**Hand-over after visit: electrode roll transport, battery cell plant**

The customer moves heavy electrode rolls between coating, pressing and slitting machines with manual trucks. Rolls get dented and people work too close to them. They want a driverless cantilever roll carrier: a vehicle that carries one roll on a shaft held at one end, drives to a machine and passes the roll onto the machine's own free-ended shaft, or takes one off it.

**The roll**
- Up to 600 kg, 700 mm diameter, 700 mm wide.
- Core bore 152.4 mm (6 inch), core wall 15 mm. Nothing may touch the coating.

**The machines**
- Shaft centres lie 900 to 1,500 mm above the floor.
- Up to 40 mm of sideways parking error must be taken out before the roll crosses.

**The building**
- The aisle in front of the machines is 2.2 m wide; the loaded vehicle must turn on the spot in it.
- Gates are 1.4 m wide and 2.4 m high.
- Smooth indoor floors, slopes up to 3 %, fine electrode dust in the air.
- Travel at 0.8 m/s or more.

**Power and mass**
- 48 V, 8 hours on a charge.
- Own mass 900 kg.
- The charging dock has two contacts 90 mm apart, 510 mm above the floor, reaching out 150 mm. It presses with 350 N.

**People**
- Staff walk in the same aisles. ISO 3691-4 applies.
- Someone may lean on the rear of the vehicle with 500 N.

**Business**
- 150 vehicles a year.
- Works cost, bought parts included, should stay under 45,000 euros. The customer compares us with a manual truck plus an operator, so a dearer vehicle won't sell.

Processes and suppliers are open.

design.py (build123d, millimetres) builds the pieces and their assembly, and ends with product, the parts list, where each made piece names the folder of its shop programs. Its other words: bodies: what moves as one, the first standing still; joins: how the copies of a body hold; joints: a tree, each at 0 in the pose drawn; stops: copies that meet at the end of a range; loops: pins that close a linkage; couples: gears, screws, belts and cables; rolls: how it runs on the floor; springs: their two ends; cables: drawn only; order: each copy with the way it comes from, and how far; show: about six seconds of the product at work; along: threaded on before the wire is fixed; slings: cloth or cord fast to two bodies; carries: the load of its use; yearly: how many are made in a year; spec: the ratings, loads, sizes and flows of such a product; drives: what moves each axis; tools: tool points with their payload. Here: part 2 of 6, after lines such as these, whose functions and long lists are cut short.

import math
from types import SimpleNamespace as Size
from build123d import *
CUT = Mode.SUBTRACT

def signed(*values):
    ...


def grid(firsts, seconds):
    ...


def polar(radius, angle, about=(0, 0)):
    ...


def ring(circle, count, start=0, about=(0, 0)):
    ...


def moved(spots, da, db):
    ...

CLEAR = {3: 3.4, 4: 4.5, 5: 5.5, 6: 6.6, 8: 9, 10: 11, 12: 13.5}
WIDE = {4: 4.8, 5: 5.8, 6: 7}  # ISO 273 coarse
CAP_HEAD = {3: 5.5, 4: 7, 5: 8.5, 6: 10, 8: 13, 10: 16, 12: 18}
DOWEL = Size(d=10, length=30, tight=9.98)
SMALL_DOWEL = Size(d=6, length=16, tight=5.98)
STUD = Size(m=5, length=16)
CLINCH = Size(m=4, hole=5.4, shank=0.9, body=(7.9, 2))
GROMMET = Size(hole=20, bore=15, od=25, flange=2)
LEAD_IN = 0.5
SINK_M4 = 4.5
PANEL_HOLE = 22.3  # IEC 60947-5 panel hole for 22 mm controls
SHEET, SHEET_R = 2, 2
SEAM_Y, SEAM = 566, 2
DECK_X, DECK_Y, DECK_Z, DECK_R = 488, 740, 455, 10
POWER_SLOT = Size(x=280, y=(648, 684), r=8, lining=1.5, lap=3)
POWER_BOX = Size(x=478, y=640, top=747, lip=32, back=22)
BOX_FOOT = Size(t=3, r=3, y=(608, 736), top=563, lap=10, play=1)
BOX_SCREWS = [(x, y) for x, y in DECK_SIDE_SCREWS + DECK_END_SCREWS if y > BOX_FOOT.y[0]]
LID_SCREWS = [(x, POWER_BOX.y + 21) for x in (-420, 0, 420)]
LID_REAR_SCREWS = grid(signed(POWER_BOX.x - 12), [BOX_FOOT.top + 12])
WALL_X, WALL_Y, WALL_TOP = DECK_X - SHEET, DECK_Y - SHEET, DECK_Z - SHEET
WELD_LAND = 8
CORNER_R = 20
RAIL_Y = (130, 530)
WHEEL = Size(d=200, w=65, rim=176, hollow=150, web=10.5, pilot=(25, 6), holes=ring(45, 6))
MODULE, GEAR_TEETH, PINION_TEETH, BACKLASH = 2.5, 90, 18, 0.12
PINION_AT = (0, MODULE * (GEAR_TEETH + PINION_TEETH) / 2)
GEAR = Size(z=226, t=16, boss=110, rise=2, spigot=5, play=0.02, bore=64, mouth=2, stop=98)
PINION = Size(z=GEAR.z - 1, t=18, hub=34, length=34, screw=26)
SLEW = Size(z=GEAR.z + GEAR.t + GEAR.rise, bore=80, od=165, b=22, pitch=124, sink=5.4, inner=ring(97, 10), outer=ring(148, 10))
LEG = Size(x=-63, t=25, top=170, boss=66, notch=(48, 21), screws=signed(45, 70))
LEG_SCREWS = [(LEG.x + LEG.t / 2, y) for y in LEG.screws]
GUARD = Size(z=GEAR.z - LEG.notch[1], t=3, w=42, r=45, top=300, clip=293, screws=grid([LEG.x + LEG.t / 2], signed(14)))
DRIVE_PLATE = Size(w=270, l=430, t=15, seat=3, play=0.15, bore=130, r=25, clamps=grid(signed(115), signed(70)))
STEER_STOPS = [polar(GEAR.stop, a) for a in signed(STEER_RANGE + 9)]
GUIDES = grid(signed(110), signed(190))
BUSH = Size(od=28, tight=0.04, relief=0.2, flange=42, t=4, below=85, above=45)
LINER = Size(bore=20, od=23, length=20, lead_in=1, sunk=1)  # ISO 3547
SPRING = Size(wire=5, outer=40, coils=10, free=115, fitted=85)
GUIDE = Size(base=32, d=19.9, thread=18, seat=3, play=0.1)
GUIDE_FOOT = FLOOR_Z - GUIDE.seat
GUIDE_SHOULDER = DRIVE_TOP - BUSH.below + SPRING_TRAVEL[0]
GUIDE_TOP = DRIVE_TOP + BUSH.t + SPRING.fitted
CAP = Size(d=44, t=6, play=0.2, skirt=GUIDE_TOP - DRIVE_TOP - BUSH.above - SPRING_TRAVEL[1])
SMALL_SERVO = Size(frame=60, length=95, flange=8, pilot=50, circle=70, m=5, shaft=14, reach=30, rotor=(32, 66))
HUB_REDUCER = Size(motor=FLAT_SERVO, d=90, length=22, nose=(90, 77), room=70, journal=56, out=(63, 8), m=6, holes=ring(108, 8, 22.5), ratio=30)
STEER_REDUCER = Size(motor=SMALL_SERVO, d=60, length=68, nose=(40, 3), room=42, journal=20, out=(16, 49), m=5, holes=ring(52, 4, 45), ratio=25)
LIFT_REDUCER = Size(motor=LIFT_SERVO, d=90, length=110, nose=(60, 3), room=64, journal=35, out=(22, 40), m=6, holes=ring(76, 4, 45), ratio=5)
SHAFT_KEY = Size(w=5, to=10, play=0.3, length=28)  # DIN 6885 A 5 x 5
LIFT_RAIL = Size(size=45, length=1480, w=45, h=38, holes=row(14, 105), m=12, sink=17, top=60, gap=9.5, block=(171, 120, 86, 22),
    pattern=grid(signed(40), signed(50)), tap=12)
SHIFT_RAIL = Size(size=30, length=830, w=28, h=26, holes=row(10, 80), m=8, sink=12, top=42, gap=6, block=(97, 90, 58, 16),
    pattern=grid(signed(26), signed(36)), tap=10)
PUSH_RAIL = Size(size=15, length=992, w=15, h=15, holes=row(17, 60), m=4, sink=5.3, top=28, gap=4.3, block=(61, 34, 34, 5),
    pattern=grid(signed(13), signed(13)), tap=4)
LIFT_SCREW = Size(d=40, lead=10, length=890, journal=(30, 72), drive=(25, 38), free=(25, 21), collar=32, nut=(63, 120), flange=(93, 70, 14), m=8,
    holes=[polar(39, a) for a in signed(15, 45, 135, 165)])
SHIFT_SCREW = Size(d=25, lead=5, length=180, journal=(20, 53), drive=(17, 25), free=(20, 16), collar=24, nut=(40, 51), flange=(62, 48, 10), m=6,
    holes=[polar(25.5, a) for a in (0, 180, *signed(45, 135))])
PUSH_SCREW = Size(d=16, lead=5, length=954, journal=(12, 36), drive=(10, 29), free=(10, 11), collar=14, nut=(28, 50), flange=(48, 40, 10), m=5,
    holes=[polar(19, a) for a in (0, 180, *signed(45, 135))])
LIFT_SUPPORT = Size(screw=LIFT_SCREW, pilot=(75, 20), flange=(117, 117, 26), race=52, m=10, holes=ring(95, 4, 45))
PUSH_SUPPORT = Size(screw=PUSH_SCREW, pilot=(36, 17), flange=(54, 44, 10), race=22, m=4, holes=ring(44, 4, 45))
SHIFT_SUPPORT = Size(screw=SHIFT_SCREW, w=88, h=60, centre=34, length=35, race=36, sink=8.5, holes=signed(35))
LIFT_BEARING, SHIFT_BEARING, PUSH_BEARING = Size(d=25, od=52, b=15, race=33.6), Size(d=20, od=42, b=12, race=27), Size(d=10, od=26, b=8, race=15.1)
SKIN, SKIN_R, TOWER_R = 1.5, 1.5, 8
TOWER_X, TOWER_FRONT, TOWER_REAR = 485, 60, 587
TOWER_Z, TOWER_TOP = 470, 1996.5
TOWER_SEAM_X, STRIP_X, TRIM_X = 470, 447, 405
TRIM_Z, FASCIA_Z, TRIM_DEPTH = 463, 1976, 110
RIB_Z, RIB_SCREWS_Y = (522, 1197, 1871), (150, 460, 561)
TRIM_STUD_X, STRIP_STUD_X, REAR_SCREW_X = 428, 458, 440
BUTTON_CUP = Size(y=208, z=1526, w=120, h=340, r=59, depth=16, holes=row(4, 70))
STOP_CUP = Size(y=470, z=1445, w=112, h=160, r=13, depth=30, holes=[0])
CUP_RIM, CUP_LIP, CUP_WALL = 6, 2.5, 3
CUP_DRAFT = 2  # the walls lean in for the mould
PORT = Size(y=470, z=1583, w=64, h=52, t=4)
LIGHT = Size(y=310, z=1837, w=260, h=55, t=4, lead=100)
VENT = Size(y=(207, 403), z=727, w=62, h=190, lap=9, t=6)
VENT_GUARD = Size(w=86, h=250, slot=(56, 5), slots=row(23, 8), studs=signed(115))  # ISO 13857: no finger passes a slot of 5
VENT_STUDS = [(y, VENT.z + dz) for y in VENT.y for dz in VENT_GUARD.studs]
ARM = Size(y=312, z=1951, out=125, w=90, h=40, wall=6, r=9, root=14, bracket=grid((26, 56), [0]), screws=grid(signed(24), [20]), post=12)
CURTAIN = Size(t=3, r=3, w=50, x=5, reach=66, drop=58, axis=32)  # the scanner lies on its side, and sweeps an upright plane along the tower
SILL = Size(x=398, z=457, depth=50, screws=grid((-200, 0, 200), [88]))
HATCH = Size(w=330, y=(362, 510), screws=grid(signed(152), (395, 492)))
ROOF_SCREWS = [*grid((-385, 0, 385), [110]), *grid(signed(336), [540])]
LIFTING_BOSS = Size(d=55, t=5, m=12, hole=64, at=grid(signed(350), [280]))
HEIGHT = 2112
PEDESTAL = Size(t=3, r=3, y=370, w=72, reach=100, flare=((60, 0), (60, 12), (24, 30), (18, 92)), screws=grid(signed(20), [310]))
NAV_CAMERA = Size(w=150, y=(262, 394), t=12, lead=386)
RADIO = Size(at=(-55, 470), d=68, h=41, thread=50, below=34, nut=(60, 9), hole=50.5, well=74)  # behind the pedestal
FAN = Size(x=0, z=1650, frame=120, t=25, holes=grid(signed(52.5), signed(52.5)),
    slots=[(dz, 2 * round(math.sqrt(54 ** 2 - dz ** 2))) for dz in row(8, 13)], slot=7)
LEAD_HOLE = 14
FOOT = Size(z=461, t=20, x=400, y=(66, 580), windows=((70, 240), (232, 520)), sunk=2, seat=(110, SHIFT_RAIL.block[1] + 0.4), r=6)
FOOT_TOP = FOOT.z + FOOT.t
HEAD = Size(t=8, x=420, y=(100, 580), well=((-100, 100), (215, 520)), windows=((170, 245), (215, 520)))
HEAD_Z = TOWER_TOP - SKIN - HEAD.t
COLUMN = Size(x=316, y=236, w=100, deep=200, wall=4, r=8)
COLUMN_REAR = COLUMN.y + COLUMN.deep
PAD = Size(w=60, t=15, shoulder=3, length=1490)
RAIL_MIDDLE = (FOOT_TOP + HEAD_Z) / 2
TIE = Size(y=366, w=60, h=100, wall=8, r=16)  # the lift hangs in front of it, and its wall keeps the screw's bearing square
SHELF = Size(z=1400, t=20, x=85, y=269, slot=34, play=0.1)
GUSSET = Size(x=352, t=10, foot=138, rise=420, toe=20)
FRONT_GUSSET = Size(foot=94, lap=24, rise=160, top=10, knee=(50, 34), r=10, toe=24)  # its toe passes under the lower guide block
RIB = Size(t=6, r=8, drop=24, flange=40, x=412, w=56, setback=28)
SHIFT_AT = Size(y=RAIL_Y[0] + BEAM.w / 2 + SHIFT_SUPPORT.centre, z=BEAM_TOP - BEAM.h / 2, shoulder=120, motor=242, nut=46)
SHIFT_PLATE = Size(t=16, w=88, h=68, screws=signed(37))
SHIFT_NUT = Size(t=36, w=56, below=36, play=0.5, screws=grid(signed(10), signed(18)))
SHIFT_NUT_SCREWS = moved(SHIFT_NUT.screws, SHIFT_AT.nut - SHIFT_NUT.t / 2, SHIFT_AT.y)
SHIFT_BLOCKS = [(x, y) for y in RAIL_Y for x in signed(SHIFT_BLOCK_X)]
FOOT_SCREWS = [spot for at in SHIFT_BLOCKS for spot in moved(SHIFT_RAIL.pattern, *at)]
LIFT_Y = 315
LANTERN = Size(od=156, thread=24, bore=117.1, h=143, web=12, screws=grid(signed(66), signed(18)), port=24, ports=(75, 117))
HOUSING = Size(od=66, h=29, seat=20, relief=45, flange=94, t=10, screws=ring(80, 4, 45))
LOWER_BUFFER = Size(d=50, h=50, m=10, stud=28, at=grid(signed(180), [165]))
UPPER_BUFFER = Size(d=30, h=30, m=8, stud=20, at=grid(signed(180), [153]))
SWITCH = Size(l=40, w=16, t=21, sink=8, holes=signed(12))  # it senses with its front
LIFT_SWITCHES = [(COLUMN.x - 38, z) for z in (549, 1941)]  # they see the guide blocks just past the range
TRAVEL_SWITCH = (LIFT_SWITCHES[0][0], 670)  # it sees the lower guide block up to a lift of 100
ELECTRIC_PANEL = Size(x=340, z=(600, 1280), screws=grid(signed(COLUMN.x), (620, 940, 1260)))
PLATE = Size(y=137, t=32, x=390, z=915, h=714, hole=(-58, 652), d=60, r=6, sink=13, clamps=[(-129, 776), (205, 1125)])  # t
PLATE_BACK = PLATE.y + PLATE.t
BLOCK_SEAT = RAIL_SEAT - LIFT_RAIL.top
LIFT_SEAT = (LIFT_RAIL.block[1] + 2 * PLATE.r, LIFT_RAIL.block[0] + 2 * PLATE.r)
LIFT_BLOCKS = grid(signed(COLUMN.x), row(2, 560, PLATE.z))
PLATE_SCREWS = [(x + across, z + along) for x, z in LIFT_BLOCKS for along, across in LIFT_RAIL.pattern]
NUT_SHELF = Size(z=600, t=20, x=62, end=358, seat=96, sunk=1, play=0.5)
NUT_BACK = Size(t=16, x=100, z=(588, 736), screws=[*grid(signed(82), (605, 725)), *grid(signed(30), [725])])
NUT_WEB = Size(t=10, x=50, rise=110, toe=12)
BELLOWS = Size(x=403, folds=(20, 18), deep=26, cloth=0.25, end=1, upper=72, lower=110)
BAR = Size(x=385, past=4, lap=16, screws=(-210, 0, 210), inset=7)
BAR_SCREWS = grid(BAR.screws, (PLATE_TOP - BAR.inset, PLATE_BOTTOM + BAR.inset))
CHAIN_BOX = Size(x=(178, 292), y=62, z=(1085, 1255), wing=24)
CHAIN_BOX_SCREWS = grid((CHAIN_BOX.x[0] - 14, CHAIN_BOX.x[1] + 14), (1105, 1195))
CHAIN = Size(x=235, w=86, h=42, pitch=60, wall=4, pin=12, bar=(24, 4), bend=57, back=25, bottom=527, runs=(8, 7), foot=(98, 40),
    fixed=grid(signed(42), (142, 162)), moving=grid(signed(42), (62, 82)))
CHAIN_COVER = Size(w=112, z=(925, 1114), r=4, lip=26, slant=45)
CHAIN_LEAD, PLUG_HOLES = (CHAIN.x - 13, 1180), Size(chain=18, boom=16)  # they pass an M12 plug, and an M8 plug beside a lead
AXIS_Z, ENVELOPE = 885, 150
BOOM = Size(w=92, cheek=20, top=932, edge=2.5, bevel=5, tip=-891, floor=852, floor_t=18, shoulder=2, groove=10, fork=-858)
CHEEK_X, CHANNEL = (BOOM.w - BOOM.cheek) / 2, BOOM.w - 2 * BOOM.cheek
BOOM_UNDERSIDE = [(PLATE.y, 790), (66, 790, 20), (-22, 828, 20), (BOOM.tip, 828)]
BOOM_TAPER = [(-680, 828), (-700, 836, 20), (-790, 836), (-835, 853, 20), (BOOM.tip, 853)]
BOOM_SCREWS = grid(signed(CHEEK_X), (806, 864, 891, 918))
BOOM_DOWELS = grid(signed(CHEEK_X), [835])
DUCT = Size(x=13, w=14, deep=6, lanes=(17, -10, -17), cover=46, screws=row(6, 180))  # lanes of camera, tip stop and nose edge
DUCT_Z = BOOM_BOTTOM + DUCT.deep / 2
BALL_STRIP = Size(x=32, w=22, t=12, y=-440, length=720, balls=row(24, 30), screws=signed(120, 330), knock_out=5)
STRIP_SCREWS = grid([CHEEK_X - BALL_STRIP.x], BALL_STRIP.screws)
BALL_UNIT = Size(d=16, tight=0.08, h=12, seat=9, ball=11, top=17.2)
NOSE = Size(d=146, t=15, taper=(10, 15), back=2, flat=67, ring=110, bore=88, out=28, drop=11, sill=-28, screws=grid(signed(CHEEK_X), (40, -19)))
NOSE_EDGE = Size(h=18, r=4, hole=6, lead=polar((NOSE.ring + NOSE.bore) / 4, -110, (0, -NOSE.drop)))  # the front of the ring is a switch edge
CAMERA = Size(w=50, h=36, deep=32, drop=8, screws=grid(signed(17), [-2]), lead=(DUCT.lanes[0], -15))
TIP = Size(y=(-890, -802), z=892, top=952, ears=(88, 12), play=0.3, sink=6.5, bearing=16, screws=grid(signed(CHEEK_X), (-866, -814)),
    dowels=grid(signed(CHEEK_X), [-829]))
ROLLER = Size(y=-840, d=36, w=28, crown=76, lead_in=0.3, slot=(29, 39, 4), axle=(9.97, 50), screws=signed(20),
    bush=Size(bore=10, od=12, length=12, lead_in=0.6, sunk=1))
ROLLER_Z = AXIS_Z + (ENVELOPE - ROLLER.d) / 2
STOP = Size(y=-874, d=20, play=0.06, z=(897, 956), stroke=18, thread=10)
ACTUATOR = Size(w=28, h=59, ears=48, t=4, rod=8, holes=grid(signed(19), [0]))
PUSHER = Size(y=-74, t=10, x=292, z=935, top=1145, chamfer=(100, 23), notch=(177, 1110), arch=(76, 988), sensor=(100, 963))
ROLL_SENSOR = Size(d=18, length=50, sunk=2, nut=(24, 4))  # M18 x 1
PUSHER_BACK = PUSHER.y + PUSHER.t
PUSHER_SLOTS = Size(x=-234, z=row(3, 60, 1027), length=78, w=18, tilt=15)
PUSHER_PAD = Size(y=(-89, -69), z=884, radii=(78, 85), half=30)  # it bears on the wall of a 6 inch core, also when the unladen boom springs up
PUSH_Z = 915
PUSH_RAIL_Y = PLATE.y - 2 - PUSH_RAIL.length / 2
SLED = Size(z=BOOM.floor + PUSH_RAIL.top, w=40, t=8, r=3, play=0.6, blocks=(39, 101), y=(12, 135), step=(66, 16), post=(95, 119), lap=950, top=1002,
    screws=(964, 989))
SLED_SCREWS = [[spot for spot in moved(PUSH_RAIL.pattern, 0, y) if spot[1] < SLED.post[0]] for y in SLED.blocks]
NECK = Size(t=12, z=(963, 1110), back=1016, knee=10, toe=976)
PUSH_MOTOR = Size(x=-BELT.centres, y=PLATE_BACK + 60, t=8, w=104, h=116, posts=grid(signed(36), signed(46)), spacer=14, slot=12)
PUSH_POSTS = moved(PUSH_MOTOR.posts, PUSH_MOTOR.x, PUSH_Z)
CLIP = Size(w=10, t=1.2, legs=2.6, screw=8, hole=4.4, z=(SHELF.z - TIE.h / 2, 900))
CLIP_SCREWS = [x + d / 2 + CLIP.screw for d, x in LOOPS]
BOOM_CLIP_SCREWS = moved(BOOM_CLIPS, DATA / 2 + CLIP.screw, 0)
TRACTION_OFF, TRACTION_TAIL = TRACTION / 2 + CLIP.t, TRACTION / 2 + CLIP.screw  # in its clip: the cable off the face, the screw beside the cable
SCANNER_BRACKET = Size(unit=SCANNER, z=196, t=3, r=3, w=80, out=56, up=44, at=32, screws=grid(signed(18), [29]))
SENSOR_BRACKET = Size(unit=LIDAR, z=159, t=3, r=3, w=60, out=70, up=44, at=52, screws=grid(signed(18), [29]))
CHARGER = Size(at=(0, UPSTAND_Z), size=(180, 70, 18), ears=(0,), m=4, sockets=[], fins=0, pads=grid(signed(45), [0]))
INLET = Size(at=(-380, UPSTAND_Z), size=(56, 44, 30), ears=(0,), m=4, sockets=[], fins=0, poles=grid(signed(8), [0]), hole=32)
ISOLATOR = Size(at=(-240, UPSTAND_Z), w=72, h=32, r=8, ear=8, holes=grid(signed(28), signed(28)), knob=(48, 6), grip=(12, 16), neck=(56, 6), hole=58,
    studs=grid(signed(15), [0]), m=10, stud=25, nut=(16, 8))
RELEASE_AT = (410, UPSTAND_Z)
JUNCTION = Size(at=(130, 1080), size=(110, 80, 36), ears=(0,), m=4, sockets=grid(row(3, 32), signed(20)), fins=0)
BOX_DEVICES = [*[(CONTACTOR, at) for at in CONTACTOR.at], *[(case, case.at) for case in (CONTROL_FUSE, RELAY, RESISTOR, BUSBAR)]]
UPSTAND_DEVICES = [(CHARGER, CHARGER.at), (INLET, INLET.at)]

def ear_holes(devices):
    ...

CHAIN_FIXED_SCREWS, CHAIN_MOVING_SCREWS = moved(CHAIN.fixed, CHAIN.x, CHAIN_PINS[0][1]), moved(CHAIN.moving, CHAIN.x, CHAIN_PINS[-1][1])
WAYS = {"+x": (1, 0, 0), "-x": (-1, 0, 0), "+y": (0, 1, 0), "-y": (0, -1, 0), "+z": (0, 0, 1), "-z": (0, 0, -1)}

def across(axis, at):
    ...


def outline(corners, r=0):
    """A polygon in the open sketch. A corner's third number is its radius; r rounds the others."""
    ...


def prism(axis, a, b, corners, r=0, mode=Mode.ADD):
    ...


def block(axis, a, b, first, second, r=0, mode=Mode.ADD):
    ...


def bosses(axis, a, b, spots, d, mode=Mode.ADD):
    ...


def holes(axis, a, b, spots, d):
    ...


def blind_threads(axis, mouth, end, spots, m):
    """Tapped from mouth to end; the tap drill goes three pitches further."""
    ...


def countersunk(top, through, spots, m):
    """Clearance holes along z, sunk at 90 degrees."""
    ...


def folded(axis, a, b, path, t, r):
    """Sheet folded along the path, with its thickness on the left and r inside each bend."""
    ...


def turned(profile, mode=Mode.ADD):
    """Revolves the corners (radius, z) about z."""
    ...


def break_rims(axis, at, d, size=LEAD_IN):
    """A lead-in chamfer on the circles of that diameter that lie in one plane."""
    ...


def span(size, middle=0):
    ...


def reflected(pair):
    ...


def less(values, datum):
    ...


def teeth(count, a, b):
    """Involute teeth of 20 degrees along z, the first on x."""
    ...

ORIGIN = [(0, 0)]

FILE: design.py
def make_box_foot():
    """Origin: on the deck. It is the power box's floor and the fixed part of its back, which carries all that is wired and stands outside."""
    f, slot, (front, rear), own = BOX_FOOT, POWER_SLOT, BOX_FOOT.y, lambda spots: moved(spots, 0, -DECK_Z)
    out, back = slot.lap + f.play, ("y", rear - f.t, rear)
    with BuildPart() as foot:
        folded("x", *signed(POWER_BOX.x - SHEET - SHEET_R), [(front, 0), (rear, 0), (rear, f.top - DECK_Z)], f.t, f.r)
        block("z", 0, f.t, signed(POWER_BOX.x), (front, rear - 2 * f.t - f.r))
        block("z", 0, f.t, signed(slot.x + out), (slot.y[0] - out, slot.y[1] + out), slot.r + out, CUT)
        holes("z", 0, f.t, BOX_SCREWS, WIDE[6])
        holes(*back, own(ear_holes(UPSTAND_DEVICES) + moved(ISOLATOR.holes, *ISOLATOR.at)), 4)
        holes(*back, own([*moved(CHARGER.pads, *CHARGER.at), RELEASE_AT]), PANEL_HOLE)
        for unit in (ISOLATOR, INLET):
            holes(*back, own([unit.at]), unit.hole)
    return foot.part


def make_power_box():
    """Origin: lower edge of the front face. Front and sides are welded to the foot's floor, the returns to its back."""
    b, low = POWER_BOX, DECK_Z + BOX_FOOT.t
    top, deep, lip = b.top - SHEET - low, WALL_Y - b.y, b.x - b.back - SHEET
    with BuildPart() as box:
        folded("z", 0, top - SHEET_R, [(b.back - b.x, deep), (-b.x, deep), (-b.x, 0), (b.x, 0), (b.x, deep), (b.x - b.back, deep)], SHEET, SHEET_R)
        block("y", 0, SHEET, signed(lip + SHEET), (top - 2 * SHEET - SHEET_R, top), mode=CUT)  # reliefs for the lip's bend
        folded("x", *signed(lip), [(b.lip, top), (0, top), (0, top / 2)], SHEET, SHEET_R)
        holes("y", 0, SHEET, moved(ear_holes(BOX_DEVICES), 0, -low), CLINCH.hole)
        holes("y", deep - SHEET, deep, moved(LID_REAR_SCREWS, 0, -low), CLINCH.hole)
        holes("z", top - SHEET, top, moved(LID_SCREWS, 0, -b.y), CLINCH.hole)
    return box.part


def make_power_box_lid():
    """Origin: upper edge of the rear face. It carries nothing, and comes off with no lead on it."""
    b = POWER_BOX
    with BuildPart() as lid:
        folded("x", -b.x, b.x, [(0, BOX_FOOT.top - BOX_FOOT.lap - b.top), (0, 0), (b.y - DECK_Y, 0)], SHEET, SHEET_R)
        holes("z", -SHEET, 0, moved(LID_SCREWS, 0, -DECK_Y), CLEAR[5])
        holes("y", -SHEET, 0, moved(LID_REAR_SCREWS, 0, -b.top), CLEAR[5])
    return lid.part


def angle_bracket(b):
    """Origin: under the corner of the fold, which lies on the end wall."""
    folded("x", *span(b.w), [(-b.out, 0), (0, 0), (0, b.up)], b.t, b.r)
    holes("y", -b.t, 0, b.screws, CLEAR[5])
    holes("z", 0, b.t, moved(b.unit.holes, 0, -b.at), CLEAR[b.unit.m])


def make_sensor_bracket():
    with BuildPart() as bracket:
        angle_bracket(SENSOR_BRACKET)
    return bracket.part


def make_scanner_bracket():
    b = SCANNER_BRACKET
    with BuildPart() as bracket:
        angle_bracket(b)
        holes("z", 0, b.t, [(0, -b.at)], LEAD_HOLE)
    return bracket.part


# Steered drive unit

def make_wheel_leg():
    """Origin: the wheel's axis, on the face that takes the reducer."""
    top, low = GEAR.z - WHEEL.d / 2, -LEG.boss
    with BuildPart() as leg:
        prism("x", 0, LEG.t, [(-LEG.top / 2, top), (-LEG.top / 2, top - 2 * LEG.t), (low, low, 2 * LEG.t), (-low, low, 2 * LEG.t),
            (LEG.top / 2, top - 2 * LEG.t), (LEG.top / 2, top)])
        block("x", 0, LEG.t, span(LEG.notch[0]), span(2 * LEG.notch[1], top), 3, CUT)
        holes("x", 0, LEG.t, ORIGIN, HUB_REDUCER.nose[0])
        break_rims("x", 0, HUB_REDUCER.nose[0])
        holes("x", 0, LEG.t, HUB_REDUCER.holes, CLEAR[HUB_REDUCER.m])
        blind_threads("z", top, top - 20, moved(LEG_SCREWS, -LEG.x, 0), 10)
        blind_threads("z", top - LEG.notch[1], top - LEG.notch[1] - 9, moved(GUARD.screws, -LEG.x, 0), 4)
    return leg.part


def make_cable_guard():
    """Origin: the steering axis, level with the floor of the leg's notch. It keeps the traction cable off the tyre and leads it up the axis."""
    g, back = GUARD, TRACTION_OFF + GUARD.t
    with BuildPart() as guard:
        folded("y", *span(g.w), [(LEG.x, 0), (back, 0), (back, g.top - g.z)], g.t, g.r)
        holes("z", 0, g.t, g.screws, CLEAR[4])
        holes("x", TRACTION_OFF, back, [(TRACTION_TAIL, g.clip - g.z)], 4)
    return guard.part


def make_steering_gear():
    seat = GEAR.t + GEAR.rise
    with BuildPart() as gear:
        teeth(GEAR_TEETH, 0, GEAR.t)
        bosses("z", GEAR.t, seat, ORIGIN, GEAR.boss)
        bosses("z", seat, seat + GEAR.spigot, ORIGIN, SLEW.bore - GEAR.play)
        break_rims("z", seat + GEAR.spigot, SLEW.bore - GEAR.play)
        holes("z", 0, seat + GEAR.spigot, ORIGIN, GEAR.bore)
        break_rims("z", 0, GEAR.bore, GEAR.mouth)
        blind_threads("z", seat, seat - 10, SLEW.inner, 5)
        countersunk(GEAR.t, GEAR.t, LEG_SCREWS, 10)
        holes("z", 0, GEAR.t, [(GEAR.stop, 0)], DOWEL.tight)
    return gear.part


def make_steering_pinion():
    bore = STEER_REDUCER.out[0]
    with BuildPart() as pinion:
        teeth(PINION_TEETH, 0, PINION.t)
        bosses("z", PINION.t, PINION.length, ORIGIN, PINION.hub)
        holes("z", 0, PINION.length, ORIGIN, bore)
        break_rims("z", PINION.length, bore)
        block("z", 0, PINION.length, (0, SHAFT_KEY.to + SHAFT_KEY.play), span(SHAFT_KEY.w), mode=CUT)
        holes("x", 0, -PINION.hub, [(0, PINION.screw)], 5)
    return pinion.part


def make_drive_plate():
    """Origin: the steering axis, on the underside."""
    p = DRIVE_PLATE
    with BuildPart() as plate:
        block("z", 0, p.t, span(p.w), span(p.l), p.r)
        holes("z", 0, p.t, ORIGIN, p.bore)
        holes("z", 0, p.seat, ORIGIN, SLEW.od + p.play)
        break_rims("z", 0, SLEW.od + p.play)
        holes("z", 0, p.t, SLEW.outer, CLEAR[5])
        holes("z", 0, p.t, [PINION_AT], STEER_REDUCER.nose[0])
        holes("z", 0, p.t, moved(STEER_REDUCER.holes, *PINION_AT), CLEAR[STEER_REDUCER.m])
        holes("z", 0, p.t, STEER_STOPS, DOWEL.tight)
        holes("z", 0, p.t, GUIDES, BUSH.od)
        holes("z", 0, p.t, p.clamps, CLEAR[8])
    return plate.part


def make_guide_post():
    """Its foot stands in a milled seat of the chassis plate."""
    shoulder, top = GUIDE_SHOULDER - GUIDE_FOOT, GUIDE_TOP - GUIDE_FOOT
    with BuildPart() as post:
        turned([(0, 0), (GUIDE.base / 2, 0), (GUIDE.base / 2, shoulder), (GUIDE.d / 2, shoulder), (GUIDE.d / 2, top), (0, top)])
        break_rims("z", top, GUIDE.d, 1)
        break_rims("z", 0, GUIDE.base)
        blind_threads("z", 0, GUIDE.thread + 5, ORIGIN, 12)
        blind_threads("z", top, top - GUIDE.thread, ORIGIN, 10)
    return post.part


def make_guide_bush():
    """Origin: under the flange. A long sleeve with a dry-running liner in each end, so that the tyre's pull doesn't cock it."""
    b, seat, free = BUSH, (BUSH.od + BUSH.tight) / 2, (BUSH.od - BUSH.relief) / 2
    with BuildPart() as bush:
        turned([(0, -b.below), (free, -b.below), (free, -DRIVE_PLATE.t - 1), (seat, -DRIVE_PLATE.t), (seat, 0), (0, 0)])
        bosses("z", 0, b.t, ORIGIN, b.flange)
        bosses("z", b.t, b.above, ORIGIN, b.od)
        holes("z", -b.below, b.above, ORIGIN, LINER.od)
        for end in (-b.below, b.above):
            break_rims("z", end, LINER.od)
    return bush.part


def make_spring_cap():
    """Origin: the end of the post. The skirt is the upper stop of the suspension."""
    with BuildPart() as cap:
        bosses("z", 0, CAP.t, ORIGIN, CAP.d)
        bosses("z", -CAP.skirt, 0, ORIGIN, BUSH.od)
        holes("z", -CAP.skirt, 0, ORIGIN, LINER.bore + CAP.play)
        holes("z", 0, CAP.t, ORIGIN, CLEAR[10])
    return cap.part


def make_suspension_spring():
    with BuildPart() as spring:
        bosses("z", 0, SPRING.fitted, ORIGIN, SPRING.outer)
        holes("z", 0, SPRING.fitted, ORIGIN, SPRING.outer - 2 * SPRING.wire)
    return spring.part


# Side shift

def shift_plate(bore):
    """An upright on the beam, along z from 0, bored on the screw's axis; its foot lies toward -x."""
    p = SHIFT_PLATE
    foot = -SHIFT_SUPPORT.centre
    block("z", 0, p.t, (foot, foot + p.h), span(p.w))
    holes("z", 0, p.t, ORIGIN, bore)
    break_rims("z", p.t, bore)
    holes("x", foot, foot + p.h, grid(p.screws, [p.t / 2]), CLEAR[6])


def make_shift_motor_plate():
    with BuildPart() as plate:
        shift_plate(SMALL_SERVO.pilot)
        holes("z", 0, SHIFT_PLATE.t, ring(SMALL_SERVO.circle, 4, 45), SMALL_SERVO.m)
    return plate.part


def make_shift_bearing_block():
    with BuildPart() as plate:
        shift_plate(SHIFT_BEARING.od)
    return plate.part


def make_shift_nut_bracket():
    """Origin: the screw's axis, on the face that takes the nut."""
    b, top = SHIFT_NUT, FOOT.z - SHIFT_AT.z
    with BuildPart() as bracket:
        block("x", -b.t, 0, span(b.w), (-b.below, top))
        holes("x", -b.t, 0, ORIGIN, SHIFT_SCREW.nut[0] + b.play)
        blind_threads("x", 0, -12, [(y, z) for z, y in SHIFT_SCREW.holes], SHIFT_SCREW.m)
        blind_threads("z", top, top - 17, moved(b.screws, -b.t / 2, 0), 8)
    return bracket.part


# Tower weldment

def make_tower_foot():
    xs, ys = FOOT.windows
    with BuildPart() as foot:
        block("z", 0, FOOT.t, signed(FOOT.x), FOOT.y, WELD_LAND)
        for window in (xs, reflected(xs)):
            block("z", 0, FOOT.t, window, ys, CORNER_R, CUT)
        for x, y in SHIFT_BLOCKS:  # the seats locate the blocks across their rails
            block("z", 0, FOOT.sunk, span(FOOT.seat[0], x), span(FOOT.seat[1], y), FOOT.r, CUT)
        holes("z", 0, FOOT.t, FOOT_SCREWS, CLEAR[SHIFT_RAIL.tap])
        countersunk(FOOT.t, FOOT.t, SHIFT_NUT_SCREWS, 8)
        blind_threads("z", FOOT.t, FOOT.t - 12, moved(HOUSING.screws, 0, LIFT_Y), 6)
        holes("z", 0, FOOT.t, LOWER_BUFFER.at, LOWER_BUFFER.m)
        blind_threads("z", FOOT.t, FOOT.t - 10, SILL.screws, 5)
    return foot.part


def make_column():
    """Origin: foot of the front face."""
    c, top = COLUMN, HEAD_Z - FOOT_TOP
    with BuildPart() as column:
        block("z", 0, top, span(c.w), (0, c.deep), c.r)
        block("z", 0, top, span(c.w - 2 * c.wall), (c.wall, c.deep - c.wall), c.r - c.wall, CUT)
        holes("y", c.deep - c.wall, c.deep, [(0, z - FOOT_TOP) for x, z in ELECTRIC_PANEL.screws if x > 0], 4)
        holes("y", 0, c.wall, grid([0], less(LIFT_RAIL.holes, FOOT_TOP - RAIL_MIDDLE)), CLEAR[LIFT_RAIL.m])  # the rail pad's taps run out here
        holes("y", 0, c.wall, [(x - c.x, z + dz - FOOT_TOP) for x, z in [*LIFT_SWITCHES, TRAVEL_SWITCH] for dz in SWITCH.holes], 4)
    return column.part


def make_rail_pad():
    """Origin: middle of the rail's seat; it lies along x like its rail."""
    with BuildPart() as pad:
        block("x", *span(PAD.length), span(PAD.w), (-PAD.t, 0))
        block("x", *span(PAD.length), (LIFT_RAIL.w / 2, PAD.w / 2), (0, PAD.shoulder))
        holes("z", -PAD.t, 0, grid(LIFT_RAIL.holes, [0]), LIFT_RAIL.m)
    return pad.part


def make_tower_tie():
    ends = signed(COLUMN.x - COLUMN.w / 2)
    with BuildPart() as tie:
        block("x", *ends, span(TIE.w), span(TIE.h), TIE.r)
        block("x", *ends, span(TIE.w - 2 * TIE.wall), span(TIE.h - 2 * TIE.wall), TIE.r - TIE.wall, CUT)
        holes("y", -TIE.w / 2, TIE.wall - TIE.w / 2, grid(CLIP_SCREWS, [0]), 4)
    return tie.part


def make_bearing_shelf(stock=0):
    """Origin: the screw's axis, on the underside. The screw enters through the slot; stock is what the blank has more in the bore."""
    front = SHELF.y - LIFT_Y
    with BuildPart() as shelf:
        block("z", 0, SHELF.t, signed(SHELF.x), (front, TIE.y + TIE.w - TIE.r - LIFT_Y), WELD_LAND)
        holes("z", 0, SHELF.t, ORIGIN, LIFT_SUPPORT.pilot[0] + SHELF.play - 2 * stock)
        block("z", 0, SHELF.t, span(SHELF.slot), (front, 0), mode=CUT)
        holes("z", 0, SHELF.t, LIFT_SUPPORT.holes, LIFT_SUPPORT.m)
        holes("z", 0, SHELF.t, LANTERN.screws, CLEAR[8])
    return shelf.part


def make_head_plate():
    xs, ys = HEAD.windows
    with BuildPart() as head:
        block("z", 0, HEAD.t, signed(HEAD.x), HEAD.y, WELD_LAND)
        block("z", 0, HEAD.t, signed(TOWER_X - SKIN - LEAD_IN), span(ARM.w + 2 * WELD_LAND, ARM.y), WELD_LAND)
        for window in (HEAD.well, (xs, ys), (reflected(xs), ys)):
            block("z", 0, HEAD.t, *window, CORNER_R, CUT)
        holes("z", 0, HEAD.t, ROOF_SCREWS + HATCH.screws, 6)
        holes("z", 0, HEAD.t, LIFTING_BOSS.at, LIFTING_BOSS.m)
    return head.part


def make_lifting_boss():
    """It takes an eye bolt when the tower is lifted off for service."""
    with BuildPart() as boss:
        bosses("z", 0, LIFTING_BOSS.t, ORIGIN, LIFTING_BOSS.d)
        holes("z", 0, LIFTING_BOSS.t, ORIGIN, LIFTING_BOSS.m)
    return boss.part


def make_arm_post():
    """Origin as the scanner arm, which it carries through the side panel."""
    a, (inner, outer) = ARM, (-SKIN - ARM.post, -SKIN)
    with BuildPart() as post:
        block("x", inner, outer, span(a.w), (0, HEAD_Z - a.z))
        holes("x", inner, outer, a.screws, 6)
    return post.part


def make_tower_gusset():
    g = GUSSET
    with BuildPart() as gusset:
        prism("x", *span(g.t), [(0, 0), (g.foot, 0), (g.foot, g.toe), (g.toe, g.rise), (0, g.rise)])
    return gusset.part


def make_front_gusset():
    """Origin: foot of the column's front face. It laps the column's outer side and carries its load forward to the shift block."""
    g, (knee, low) = FRONT_GUSSET, FRONT_GUSSET.knee
    with BuildPart() as gusset:
        prism("x", *span(GUSSET.t), [(-g.foot, 0), (g.lap, 0), (g.lap, g.rise), (-g.top, g.rise), (-knee, low, g.r), (-g.foot, g.toe)])
    return gusset.part


def make_cover_rib():
    """Origin: on the side panel, level with its screws. Three flanges carry the trims, the side panel and the rear cover."""
    side = TOWER_X - SKIN
    front, rear, inner, low = TOWER_FRONT + SKIN, TOWER_REAR - SKIN, RIB.x - side, RIB.drop - RIB.flange
    with BuildPart() as rib:
        folded("x", inner, inner + RIB.w, [(rear, low), (rear, RIB.drop), (front, RIB.drop), (front, low)], RIB.t, RIB.r)
        folded("y", front + RIB.setback, rear - RIB.t - RIB.r - SEAM, [(0, low), (0, RIB.drop), (inner, RIB.drop)], RIB.t, RIB.r)
        block("z", RIB.drop - RIB.t, RIB.drop, (COLUMN.x + COLUMN.w / 2 - side, inner), (COLUMN.y + FRONT_GUSSET.lap + WELD_LAND, COLUMN_REAR - COLUMN.r))
        holes("x", -RIB.t, 0, grid(RIB_SCREWS_Y, [0]), 6)
        holes("y", front, front + RIB.t, grid(less((TRIM_STUD_X, STRIP_STUD_X), side), [0]), CLEAR[6])
        holes("y", rear - RIB.t, rear, [(REAR_SCREW_X - side, 0)], 6)
    return rib.part


# Lift

def make_lift_lantern():
    n = LANTERN
    with BuildPart() as lantern:
        bosses("z", 0, n.h, ORIGIN, n.od)
        holes("z", 0, n.h - n.web, ORIGIN, n.bore)
        holes("z", 0, n.h, ORIGIN, LIFT_REDUCER.nose[0])
        break_rims("z", 0, n.bore, 1)
        break_rims("z", n.h, LIFT_REDUCER.nose[0])
        blind_threads("z", 0, n.thread, n.screws, 8)
        holes("z", n.h - n.web, n.h, LIFT_REDUCER.holes, CLEAR[LIFT_REDUCER.m])
        holes("y", 0, n.od, grid([0], n.ports), n.port)  # a key reaches the coupling's two clamps
    return lantern.part


def make_foot_bearing_housing():
    h = HOUSING
    with BuildPart() as housing:
        bosses("z", 0, h.t, ORIGIN, h.flange)
        bosses("z", h.t, h.h, ORIGIN, h.od)
        holes("z", 0, h.h, ORIGIN, h.relief)
        holes("z", h.h - h.seat, h.h, ORIGIN, LIFT_BEARING.od)
        break_rims("z", h.h, LIFT_BEARING.od)
        holes("z", 0, h.t, h.screws, WIDE[6])  # it finds its place on the screw before it is tightened
    return housing.part


def make_lift_plate():
    """Origin: middle of the front face."""
    p, own = PLATE, lambda spots: moved(spots, 0, -PLATE.z)
    seat = BLOCK_SEAT - p.y
    with BuildPart() as plate:
        block("y", 0, p.t, signed(p.x), span(p.h), p.r)
        for x, z in own(LIFT_BLOCKS):
            block("y", seat, p.t, span(LIFT_SEAT[0], x), span(LIFT_SEAT[1], z), p.r, CUT)
        holes("y", 0, p.t, own([p.hole]), p.d)
        holes("y", 0, p.t, own(PLATE_SCREWS + BOOM_SCREWS), CLEAR[12])
        holes("y", 0, p.sink, own(PLATE_SCREWS), CAP_HEAD[12] + 2)
        holes("y", 0, p.t, own(BOOM_DOWELS), DOWEL.d)
        holes("y", 0, p.t, own(p.clamps), CLEAR[10])  # they hold it down for milling
        holes("y", 0, p.t, own(grid(signed(DUCT.x), [DUCT_Z])), PLUG_HOLES.boom)
        holes("y", 0, p.t, own([CHAIN_LEAD]), PLUG_HOLES.chain)
        holes("y", 0, p.t, own([(0, PUSH_Z)]), PUSH_SUPPORT.pilot[0])
        blind_threads("z", p.h / 2, p.h / 2 - UPPER_BUFFER.stud - 2, moved(UPPER_BUFFER.at, 0, -p.y), UPPER_BUFFER.m)
        blind_threads("y", 0, 10, own(BAR_SCREWS + CHAIN_BOX_SCREWS), 5)
        blind_threads("y", p.t, p.t - 16.5, own(NUT_BACK.screws), 10)
        blind_threads("y", p.t, p.t - 12, own(PUSH_POSTS), 6)
        blind_threads("y", p.t, p.t - 8, own(moved(PUSH_SUPPORT.holes, 0, PUSH_Z) + ear_holes([(JUNCTION, JUNCTION.at)])), 4)
        blind_threads("y", p.t, p.t - 8, own(grid(CLIP_SCREWS, CLIP.z[1:]) + BOOM_CLIP_SCREWS), 4)
    return plate.part


def make_nut_bracket_back():
    b = NUT_BACK
    with BuildPart() as back:
        block("y", 0, b.t, signed(b.x), less(b.z, NUT_SHELF.z), WELD_LAND)
        holes("y", 0, b.t, moved(b.screws, 0, -NUT_SHELF.z), CLEAR[10])
    return back.part


def make_nut_bracket_shelf():
    """Origin: the screw's axis, on the milled seat that rests on the nut."""
    s = NUT_SHELF
    with BuildPart() as shelf:
        block("z", -s.sunk, s.t - s.sunk, signed(s.x), less((PLATE_BACK + NUT_BACK.t, s.end), LIFT_Y))
        holes("z", -s.sunk, 0, ORIGIN, s.seat)
        holes("z", 0, s.t, ORIGIN, LIFT_SCREW.nut[0] + s.play)
        holes("z", 0, s.t, LIFT_SCREW.holes, LIFT_SCREW.m)
    return shelf.part


def make_nut_bracket_web():
    w, reach = NUT_WEB, NUT_SHELF.end - WELD_LAND - PLATE_BACK - NUT_BACK.t
    with BuildPart() as web:
        prism("x", *span(w.t), [(0, 0), (reach, 0), (reach, w.toe), (w.toe, w.rise), (0, w.rise)])
    return web.part


def make_upper_bellows_bar():
    """Origin: the lift plate's upper edge, on its face. The cover stands on the leg, in front of the plate."""
    with BuildPart() as bar:
        folded("x", *signed(BAR.x), [(BELLOWS.upper - PLATE.y, -BAR.lap), (0, -BAR.lap), (0, 0)], SHEET, SHEET_R)
        holes("y", -SHEET, 0, grid(BAR.screws, [-BAR.inset]), CLEAR[5])
    return bar.part


def make_lower_bellows_bar():
    """Origin: the lift plate's lower edge, on its face, upside down."""
    with BuildPart() as bar:
        folded("x", *signed(BAR.x), [(0, -BAR.lap), (0, BAR.past), (BELLOWS.lower - PLATE.y, BAR.past)], SHEET, SHEET_R)
        holes("y", -SHEET, 0, grid(BAR.screws, [-BAR.inset]), CLEAR[5])
    return bar.part


def make_chain_box():
    """Origin: the lift plate's middle line, level with the box's lower edge."""
    b = CHAIN_BOX
    (left, right), front = b.x, b.y - PLATE.y
    with BuildPart() as box:
        folded("z", 0, b.z[1] - b.z[0], [(left - b.wing, -SHEET), (left, -SHEET), (left, front), (right, front), (right, -SHEET), (right + b.wing, -SHEET)],
            SHEET, SHEET_R)
        holes("y", -SHEET, 0, moved(CHAIN_BOX_SCREWS, 0, -b.z[0]), CLEAR[5])
        holes("y", front, front + SHEET, moved(CHAIN_FIXED_SCREWS, 0, -b.z[0]), CLINCH.hole)
    return box.part


# Boom and pusher

def make_boom_cheek():
    """Origin: the root, level with the boom's axis. Two cheeks and a floor are welded to an open channel."""
    b, own = BOOM, lambda spots: [(0, z - AXIS_Z) for x, z in spots if x > 0]
    tip, top, along = b.tip - PLATE.y, b.top - AXIS_Z, lambda spots: [(0, y - PLATE.y) for x, y in spots if x > 0]
    with BuildPart() as cheek:
        prism("x", *span(b.cheek), [*moved(BOOM_UNDERSIDE, -PLATE.y, -AXIS_Z), (tip, top), (0, top)])
        flanks = cheek.edges().filter_by(Plane.YZ).filter_by(Axis.Z, reverse=True)
        chamfer([e for e in flanks if e.center().Z < 0], b.bevel)
        chamfer(cheek.edges().filter_by(Axis.Y).group_by(Axis.Z)[-1], b.edge)
        prism("x", *span(b.cheek), moved([*BOOM_TAPER, BOOM_UNDERSIDE[-1]], -PLATE.y, -AXIS_Z), mode=CUT)
        blind_threads("z", top, top - 10, grid([0], less(BALL_STRIP.screws, PLATE.y - BALL_STRIP.y)), 4)
        blind_threads("z", top, top - 17, along(TIP.screws), 6)
        holes("z", top, top - SMALL_DOWEL.length / 2, along(TIP.dowels), SMALL_DOWEL.tight)
        blind_threads("y", 0, -28, own(BOOM_SCREWS), 12)
        holes("y", 0, -DOWEL.length / 2, own(BOOM_DOWELS), DOWEL.tight)
        blind_threads("y", tip, tip + 12, own(moved(NOSE.screws, 0, AXIS_Z)), 5)
    return cheek.part


def make_boom_floor():
    """Origin: the rail's seat, at the root. The rail lies against the right side of its groove; the leads run in two ducts in the underside."""
    along, low = ("y", BOOM.fork - PLATE.y, 0), -BOOM.floor_t
    with BuildPart() as floor:
        block(*along, span(CHANNEL), (low, BOOM.shoulder))
        block(*along, (-BOOM.groove, PUSH_RAIL.w / 2), (0, BOOM.shoulder), mode=CUT)
        for x in signed(DUCT.x):
            block(*along, span(DUCT.w, x), (low, low + DUCT.deep), mode=CUT)
        blind_threads("z", 0, -9, grid([0], less(PUSH_RAIL.holes, PLATE.y - PUSH_RAIL_Y)), PUSH_RAIL.m)
        blind_threads("z", low, low + 9, grid([0], less(DUCT.screws, PLATE.y - PUSH_RAIL_Y)), 4)
    return floor.part


def make_duct_cover():
    """Origin: middle of the face that lies under the boom's floor. The leads are laid in with their plugs on, and it shuts them in."""
    with BuildPart() as cover:
        block("z", -SKIN, 0, span(DUCT.cover), span(PUSH_RAIL.length), 3)
        holes("z", -SKIN, 0, grid([0], DUCT.screws), CLEAR[4])
    return cover.part


def make_ball_strip():
    s = BALL_STRIP
    with BuildPart() as strip:
        block("z", 0, s.t, span(s.w), span(s.length))
        holes("z", s.t - BALL_UNIT.seat, s.t, grid([0], s.balls), BALL_UNIT.d - BALL_UNIT.tight)
        break_rims("z", s.t, BALL_UNIT.d - BALL_UNIT.tight)
        holes("z", 0, s.t, grid([0], s.balls), s.knock_out)
        holes("z", 0, s.t, STRIP_SCREWS, CLEAR[4])
        holes("z", s.t - SINK_M4, s.t, STRIP_SCREWS, CAP_HEAD[4] + 0.5)
    return strip.part

def make_tip_block():
    """Origin: the stop pin's axis, on the underside. It guides the pin, and carries the tip roller and the screw's free end."""
    (front, rear), top, own = less(TIP.y, STOP.y), TIP.top - TIP.z, lambda spots: moved(spots, 0, -STOP.y)
    seat, ear, (wide, long, r), (y, z) = BOOM.top - TIP.z, BOOM.top - TIP.z + TIP.ears[1], ROLLER.slot, (ROLLER.y - STOP.y, ROLLER_Z - TIP.z)
    with BuildPart() as tip:
        block("z", 0, top, signed(CHANNEL / 2 - TIP.play), (front, rear))
        block("z", seat, ear, span(TIP.ears[0]), (front, rear))
        holes("z", 0, top, ORIGIN, STOP.d)
        break_rims("z", top, STOP.d)
        block("z", z - long / 2, top, span(wide), span(long, y), r, CUT)
        holes("x", *span(TIP.ears[0]), [(y, z)], ROLLER.bush.bore)
        holes("z", z, top, grid(ROLLER.screws, [y]), 4)
        holes("z", seat, ear, own(TIP.screws), CLEAR[6])
        holes("z", ear - TIP.sink, ear, own(TIP.screws), CAP_HEAD[6] + 1)
        holes("z", seat, ear, own(TIP.dowels), SMALL_DOWEL.d)
        blind_threads("z", 0, 8, ACTUATOR.holes, 4)
        holes("y", rear, rear - TIP.bearing, [(0, PUSH_Z - TIP.z)], PUSH_BEARING.od)
        break_rims("y", rear, PUSH_BEARING.od)
    return tip.part


ROLLER_END = ROLLER.d / 2 - ROLLER.crown + math.sqrt(ROLLER.crown ** 2 - (ROLLER.w / 2) ** 2)


def make_tip_roller():
    """Crowned to the core's bore. It carries the roll while that crosses to the machine's shaft."""
    (a, b), bore = span(ROLLER.w), ROLLER.bush.od / 2
    with BuildPart() as roller:
        with BuildSketch(Plane.XZ):
            with BuildLine():
                Polyline((ROLLER_END, a), (bore, a), (bore, b), (ROLLER_END, b))
                ThreePointArc((ROLLER_END, b), (ROLLER.d / 2, 0), (ROLLER_END, a))
            make_face()
        revolve(axis=Axis.Z)
        for end in (a, b):
            break_rims("z", end, 2 * bore, ROLLER.lead_in)
    return roller.part


def make_stop_pin():
    length, d = STOP.z[1] - STOP.z[0], STOP.d - STOP.play
    with BuildPart() as pin:
        bosses("z", 0, length, ORIGIN, d)
        break_rims("z", length, d, 2)
        break_rims("z", 0, d)
        blind_threads("z", 0, STOP.thread + 2, ORIGIN, 6)
    return pin.part


NOSE_FRONT = NOSE.d - 2 * NOSE.taper[0] * math.tan(math.radians(NOSE.taper[1]))


def make_nose():
    """Origin: the boom's axis, at its tip. The disc's taper leads the core on, and its flat lies well under a loaded core. A ring guards the camera
    and carries the switch edge."""
    n, centre, r = NOSE, [(0, -NOSE.drop)], NOSE.d / 2
    with BuildPart() as nose:
        with BuildSketch():
            outline([(0, 0), (0, -n.t), (NOSE_FRONT / 2, -n.t), (r, n.taper[0] - n.t), (r, -n.back), (r - n.back, 0)])
        revolve(axis=Axis.Y)
        block("y", -n.t, 0, signed(r), (n.flat, r + 1), mode=CUT)
        bosses("y", -n.t - n.out, -n.t, centre, n.ring)
        break_rims("y", -n.t - n.out, n.ring)
        holes("y", -n.t - n.out, -n.t, centre, n.bore)
        with BuildSketch(across("y", 0)) as window:
            with Locations(*centre):
                Circle(n.bore / 2)
            split(bisect_by=Plane.XZ.offset(-n.sill), keep=Keep.TOP)
            fillet(window.vertices(), 6.5)
        extrude(amount=n.t, mode=CUT)
        holes("y", -n.t, 0, n.screws, CLEAR[5])
        holes("y", -n.t, 0, CAMERA.screws, CLEAR[4])
        holes("y", -SINK_M4, 0, CAMERA.screws, CAP_HEAD[4] + 0.5)
        holes("y", -n.t, 0, [CAMERA.lead], LEAD_HOLE)
        holes("y", -n.t - n.out, 0, [NOSE_EDGE.lead], NOSE_EDGE.hole)
    return nose.part


def make_pusher_carriage():
    """Origin: the screw's axis, on the face that takes the nut. Heel and step meet lift plate and tip block just past the stroke."""
    s, nut = SLED, SLED.post[1]
    low, top, front, (toe, heel) = s.z - PUSH_Z, s.top - PUSH_Z, s.post[0] - nut, less(s.y, nut)
    step, high = s.step[0] - nut, low + s.step[1]
    with BuildPart() as carriage:
        prism("x", *span(s.w), [(toe, low), (heel, low), (heel, low + s.t), (0, low + s.t, s.r), (0, top), (front, top), (front, high, s.r), (step, high),
            (step, low + s.t, s.r), (toe, low + s.t)])
        block("y", front, 0, (-s.w / 2, NECK.t / 2), less((s.lap, s.top), PUSH_Z), mode=CUT)
        holes("y", front, 0, ORIGIN, PUSH_SCREW.nut[0] + s.play)
        blind_threads("y", 0, -12, [(x, z) for z, x in PUSH_SCREW.holes], PUSH_SCREW.m)
        holes("z", low, high, moved(sum(SLED_SCREWS, []), 0, -nut), CLEAR[PUSH_RAIL.tap])
        holes("x", NECK.t / 2, s.w / 2, grid([front / 2], less(s.screws, PUSH_Z)), 8)
    return carriage.part


def make_pusher_neck():
    """Origin: the pusher's lower edge, on its back. Its toe reaches into the plate's arch and carries the pad."""
    (front, rear), (low, high), lap = less(SLED.post, PUSHER_BACK), less(NECK.z, PUSHER.z), SLED.lap - PUSHER.z
    toe, pad, knee = PUSHER_PAD.y[1] - PUSHER_BACK, NECK.toe - PUSHER.z, NECK.knee
    with BuildPart() as neck:
        prism("x", *span(NECK.t), [(toe, low), (front - 4 * knee, low, knee), (front - knee, lap), (rear + knee, lap), (rear + knee, NECK.back - PUSHER.z, knee),
            (2 * knee, high, knee), (0, high), (0, pad), (toe, pad)])
        holes("x", *span(NECK.t), grid([(front + rear) / 2], less(SLED.screws, PUSHER.z)), CLEAR[8])
    return neck.part


def make_pusher_pad():
    """Origin: the core's axis, on the face that meets the core."""
    p, (inner, outer) = PUSHER_PAD, PUSHER_PAD.radii
    x, z = polar(2 * outer, 90 - p.half)
    with BuildPart() as pad:
        prism("y", 0, p.y[1] - p.y[0], [(0, 0), (x, z), (-x, z)])
        bosses("y", 0, p.y[1] - p.y[0], ORIGIN, 2 * outer, Mode.INTERSECT)  # a square edge would touch the coating
        holes("y", 0, p.y[1] - p.y[0], ORIGIN, 2 * inner)
    return pad.part


def make_pusher_plate():
    """Origin: lower edge of the face toward the roll."""
    p, s = PUSHER, PUSHER_SLOTS
    top, arch, (step, low) = p.top - p.z, p.arch[1] - p.z, (p.notch[0], p.notch[1] - p.z)
    half = [(p.arch[0], arch, 5), (p.arch[0], 0), (p.x, 0)]
    with BuildPart() as plate:
        prism("y", 0, p.t, [*half, (p.x, low), (step, low, 3), (step, top, 5), (p.chamfer[0] - p.x, top), (-p.x, top - p.chamfer[1]),
            *[(-x, *rest) for x, *rest in half[::-1]]])
        with BuildSketch(across("y", 0)):
            with Locations(*grid([s.x], less(s.z, p.z))):
                SlotOverall(s.length, s.w, rotation=s.tilt)
        extrude(amount=-p.t, mode=CUT)
        holes("y", 0, p.t, moved([p.sensor], 0, -p.z), ROLL_SENSOR.d)
        holes("y", 0, p.t, moved(CHAIN_MOVING_SCREWS, 0, -p.z), CLEAR[4])
    return plate.part


def make_chain_cover():
    """Origin: the chain's middle, at the lower edge of the face that lies on the pusher plate. Its lip leans back over the plate's notch."""
    c, knee = CHAIN_COVER, (0, CHAIN_COVER.z[1] - CHAIN_COVER.z[0])
    with BuildPart() as cover:
        folded("x", *span(c.w), [(0, 0), knee, polar(c.lip, c.slant, knee)], SHEET, SHEET_R)
        fillet(cover.edges().filter_by(Axis.Y).group_by(Axis.Z)[0], c.r)
        holes("y", -SHEET, 0, moved(CHAIN_MOVING_SCREWS, -CHAIN.x, -c.z[0]), CLEAR[4])
    return cover.part


def make_pusher_motor_plate():
    m = PUSH_MOTOR
    with BuildPart() as plate:
        block("z", 0, m.t, span(m.w), span(m.h), WELD_LAND)
        holes("z", 0, m.t, ORIGIN, SMALL_SERVO.pilot + 0.3)
        holes("z", 0, m.t, ring(SMALL_SERVO.circle, 4, 45), SMALL_SERVO.m)
        with BuildSketch():  # slots tighten the belt
            with Locations(*m.posts):
                SlotOverall(m.slot, CLEAR[6])
        extrude(amount=m.t, mode=CUT)
    return plate.part


# Covers of the tower

def tower_side(side):
    """Origin: lower edge of the outer face; side is 1 on the right."""
    wrap, own = side * (TOWER_SEAM_X + SEAM / 2 - TOWER_X), lambda spots: moved(spots, 0, -TOWER_Z)
    folded("z", 0, TOWER_TOP - TOWER_Z, [(wrap, TOWER_FRONT), (0, TOWER_FRONT), (0, TOWER_REAR), (wrap, TOWER_REAR)][::side], SKIN, TOWER_R - SKIN)
    through = ("x", 0, -side * SKIN)
    for cup in (STOP_CUP, BUTTON_CUP)[:2 if side > 0 else 1]:
        block(*through, span(cup.w - 2 * CUP_RIM + 1, cup.y), span(cup.h - 2 * CUP_RIM + 1, cup.z - TOWER_Z), cup.r - CUP_RIM, CUT)
    for y in VENT.y:
        block(*through, span(VENT.w, y), span(VENT.h, VENT.z - TOWER_Z), 6, CUT)
    holes(*through, own(VENT_STUDS), STUD.m)
    holes(*through, own(grid(RIB_SCREWS_Y, RIB_Z)), CLEAR[8])
    holes(*through, own(moved(ARM.screws, ARM.y, ARM.z)), CLEAR[8])
    holes(*through, own([(ARM.y, ARM.z - CURTAIN.axis)]), GROMMET.hole)
    holes(*through, own([(LIGHT.y + LIGHT.lead, LIGHT.z)]), LEAD_HOLE)


def make_right_tower_panel():
    with BuildPart() as panel:
        tower_side(1)
        holes("x", 0, -SKIN, [(PORT.y, PORT.z - TOWER_Z)], PANEL_HOLE)
    return panel.part


def make_left_tower_panel():
    with BuildPart() as panel:
        tower_side(-1)
    return panel.part


def make_rear_cover():
    """Origin: lower edge of the inner face."""
    with BuildPart() as cover:
        block("y", 0, SKIN, signed(TOWER_SEAM_X), (0, TOWER_TOP - SKIN - LEAD_IN - TOWER_Z))
        holes("y", 0, SKIN, grid(signed(REAR_SCREW_X), less(RIB_Z, TOWER_Z)), CLEAR[8])
        holes("y", 0, SKIN, moved(FAN.holes, FAN.x, FAN.z - TOWER_Z), CLEAR[4])
        with BuildSketch(across("y", 0)):
            for dz, length in FAN.slots:
                with Locations((FAN.x, FAN.z + dz - TOWER_Z)):
                    SlotOverall(length, FAN.slot)
        extrude(amount=-SKIN, mode=CUT)
    return cover.part


def make_roof():
    """Origin: the upper face."""
    with BuildPart() as roof:
        folded("x", *signed(TOWER_SEAM_X), [(TOWER_REAR, 0), (TOWER_FRONT, 0), (TOWER_FRONT, FASCIA_Z - TOWER_TOP)], SKIN, SKIN_R)
        block("z", -SKIN, 0, signed(TOWER_X - SKIN - LEAD_IN), (TOWER_FRONT + TOWER_R, TOWER_REAR - TOWER_R))
        holes("z", -SKIN, 0, ROOF_SCREWS + HATCH.screws, CLEAR[8])
        holes("z", -SKIN, 0, [(0, NAV_CAMERA.lead)], GROMMET.od + 2)
        holes("z", -SKIN, 0, LIFTING_BOSS.at, LIFTING_BOSS.hole)
        holes("z", -SKIN, 0, [RADIO.at], RADIO.well)
    return roof.part


def make_roof_hatch():
    with BuildPart() as hatch:
        block("z", 0, SHEET, span(HATCH.w), HATCH.y, WELD_LAND)
        holes("z", 0, SHEET, HATCH.screws, CLEAR[6])
        holes("z", 0, SHEET, [(0, NAV_CAMERA.lead)], GROMMET.hole)
        holes("z", 0, SHEET, [RADIO.at], RADIO.hole)
    return hatch.part


def make_pedestal():
    """Origin: foot of the front face. The top is folded forward and the cheeks back."""
    p, top = PEDESTAL, HEIGHT - NAV_CAMERA.t - TOWER_TOP - SHEET
    deep, high, bend = p.flare[0][0], p.flare[-1][1], p.t + p.r
    with BuildPart() as pedestal:
        folded("z", 0, high, [(-p.w / 2, deep), (-p.w / 2, 0), (p.w / 2, 0), (p.w / 2, deep)], p.t, p.r)
        prism("x", *span(p.w), [*p.flare[1:], (deep, high)], mode=CUT)
        folded("x", *span(p.w - 2 * bend - 2 * SHEET), [(p.t, high), (p.t, top), (-p.reach, top)], p.t, p.r)
        holes("z", top - p.t, top, moved(p.screws, 0, -p.y), CLEAR[4])
    return pedestal.part


TRIM_SPAN = less((TRIM_Z, FASCIA_Z - SEAM / 2), TRIM_Z)


def front_trim(side):
    """Origin: lower end of the corner. The return closes the gap beside the bellows."""
    folded("z", *TRIM_SPAN, [(0, TRIM_DEPTH), (0, 0), (side * (STRIP_X - TRIM_X), 0)][::side], SKIN, SKIN_R)
    holes("y", 0, SKIN, grid([side * (TRIM_STUD_X - TRIM_X)], less(RIB_Z, TRIM_Z)), STUD.m)


def make_right_trim():
    with BuildPart() as trim:
        front_trim(1)
    return trim.part


def make_left_trim():
    with BuildPart() as trim:
        front_trim(-1)
    return trim.part


def make_corner_strip():
    with BuildPart() as strip:
        block("y", 0, SKIN, signed(STRIP_STUD_X - STRIP_X - LEAD_IN), TRIM_SPAN)
        holes("y", 0, SKIN, grid([0], less(RIB_Z, TRIM_Z)), STUD.m)
    return strip.part


def make_sill():
    """Origin: the front face, level with the top of the foot."""
    with BuildPart() as sill:
        folded("x", *signed(SILL.x), [(SILL.depth, SKIN), (0, SKIN), (0, SILL.z - FOOT_TOP)], SKIN, SKIN_R)
        holes("z", 0, SKIN, moved(SILL.screws, 0, -TOWER_FRONT), CLEAR[5])
        holes("z", 0, SKIN, [(x, y - TOWER_FRONT) for x, y in FOOT_SCREWS if y < RAIL_Y[0]], CAP_HEAD[10] + 4)
    return sill.part


def bowl(cup, wall, top, mode=Mode.ADD):
    """The drafted body of a cup: its hollow, or that with the wall round it."""
    inset = CUP_RIM + CUP_WALL - wall
    with BuildSketch(across("z", top)) as mouth:
        RectangleRounded(cup.w - 2 * inset, cup.h - 2 * inset, cup.r - inset)
    body = extrude(mouth.sketch, amount=top + cup.depth + wall, dir=WAYS["-z"], taper=CUP_DRAFT, mode=Mode.PRIVATE)
    add(body.solid().fillet(1.5 + wall, body.edges().group_by(Axis.Z)[0]), mode=mode)


def recess(cup):
    """A moulded cup that hangs in the panel by its lip; origin on the panel's face."""
    block("z", 0, CUP_LIP, span(cup.w), span(cup.h), cup.r)
    bowl(cup, CUP_WALL, 0)
    bowl(cup, 0, CUP_LIP, CUT)
    holes("z", -cup.depth - CUP_WALL, -cup.depth, grid([0], cup.holes), PANEL_HOLE)


def make_button_cup():
    with BuildPart() as cup:
        recess(BUTTON_CUP)
    return cup.part


def make_stop_cup():
    with BuildPart() as cup:
        recess(STOP_CUP)
    return cup.part


def make_vent_guard():
    """It is nutted to the panel from inside, and keeps hands from the lift. The filter mat lies behind it."""
    g = VENT_GUARD
    with BuildPart() as guard:
        block("z", 0, SKIN, span(g.w), span(g.h), VENT.lap)
        with BuildSketch():
            with Locations(*grid([0], g.slots)):
                SlotOverall(*g.slot)
        extrude(amount=SKIN, mode=CUT)
        holes("z", 0, SKIN, grid([0], g.studs), WIDE[STUD.m])
    return guard.part


def make_vent_filter():
    with BuildPart() as mat:
        block("z", 0, VENT.t, span(VENT.w + 2 * VENT.lap), span(VENT.h + 2 * VENT.lap), VENT.lap)
    return mat.part
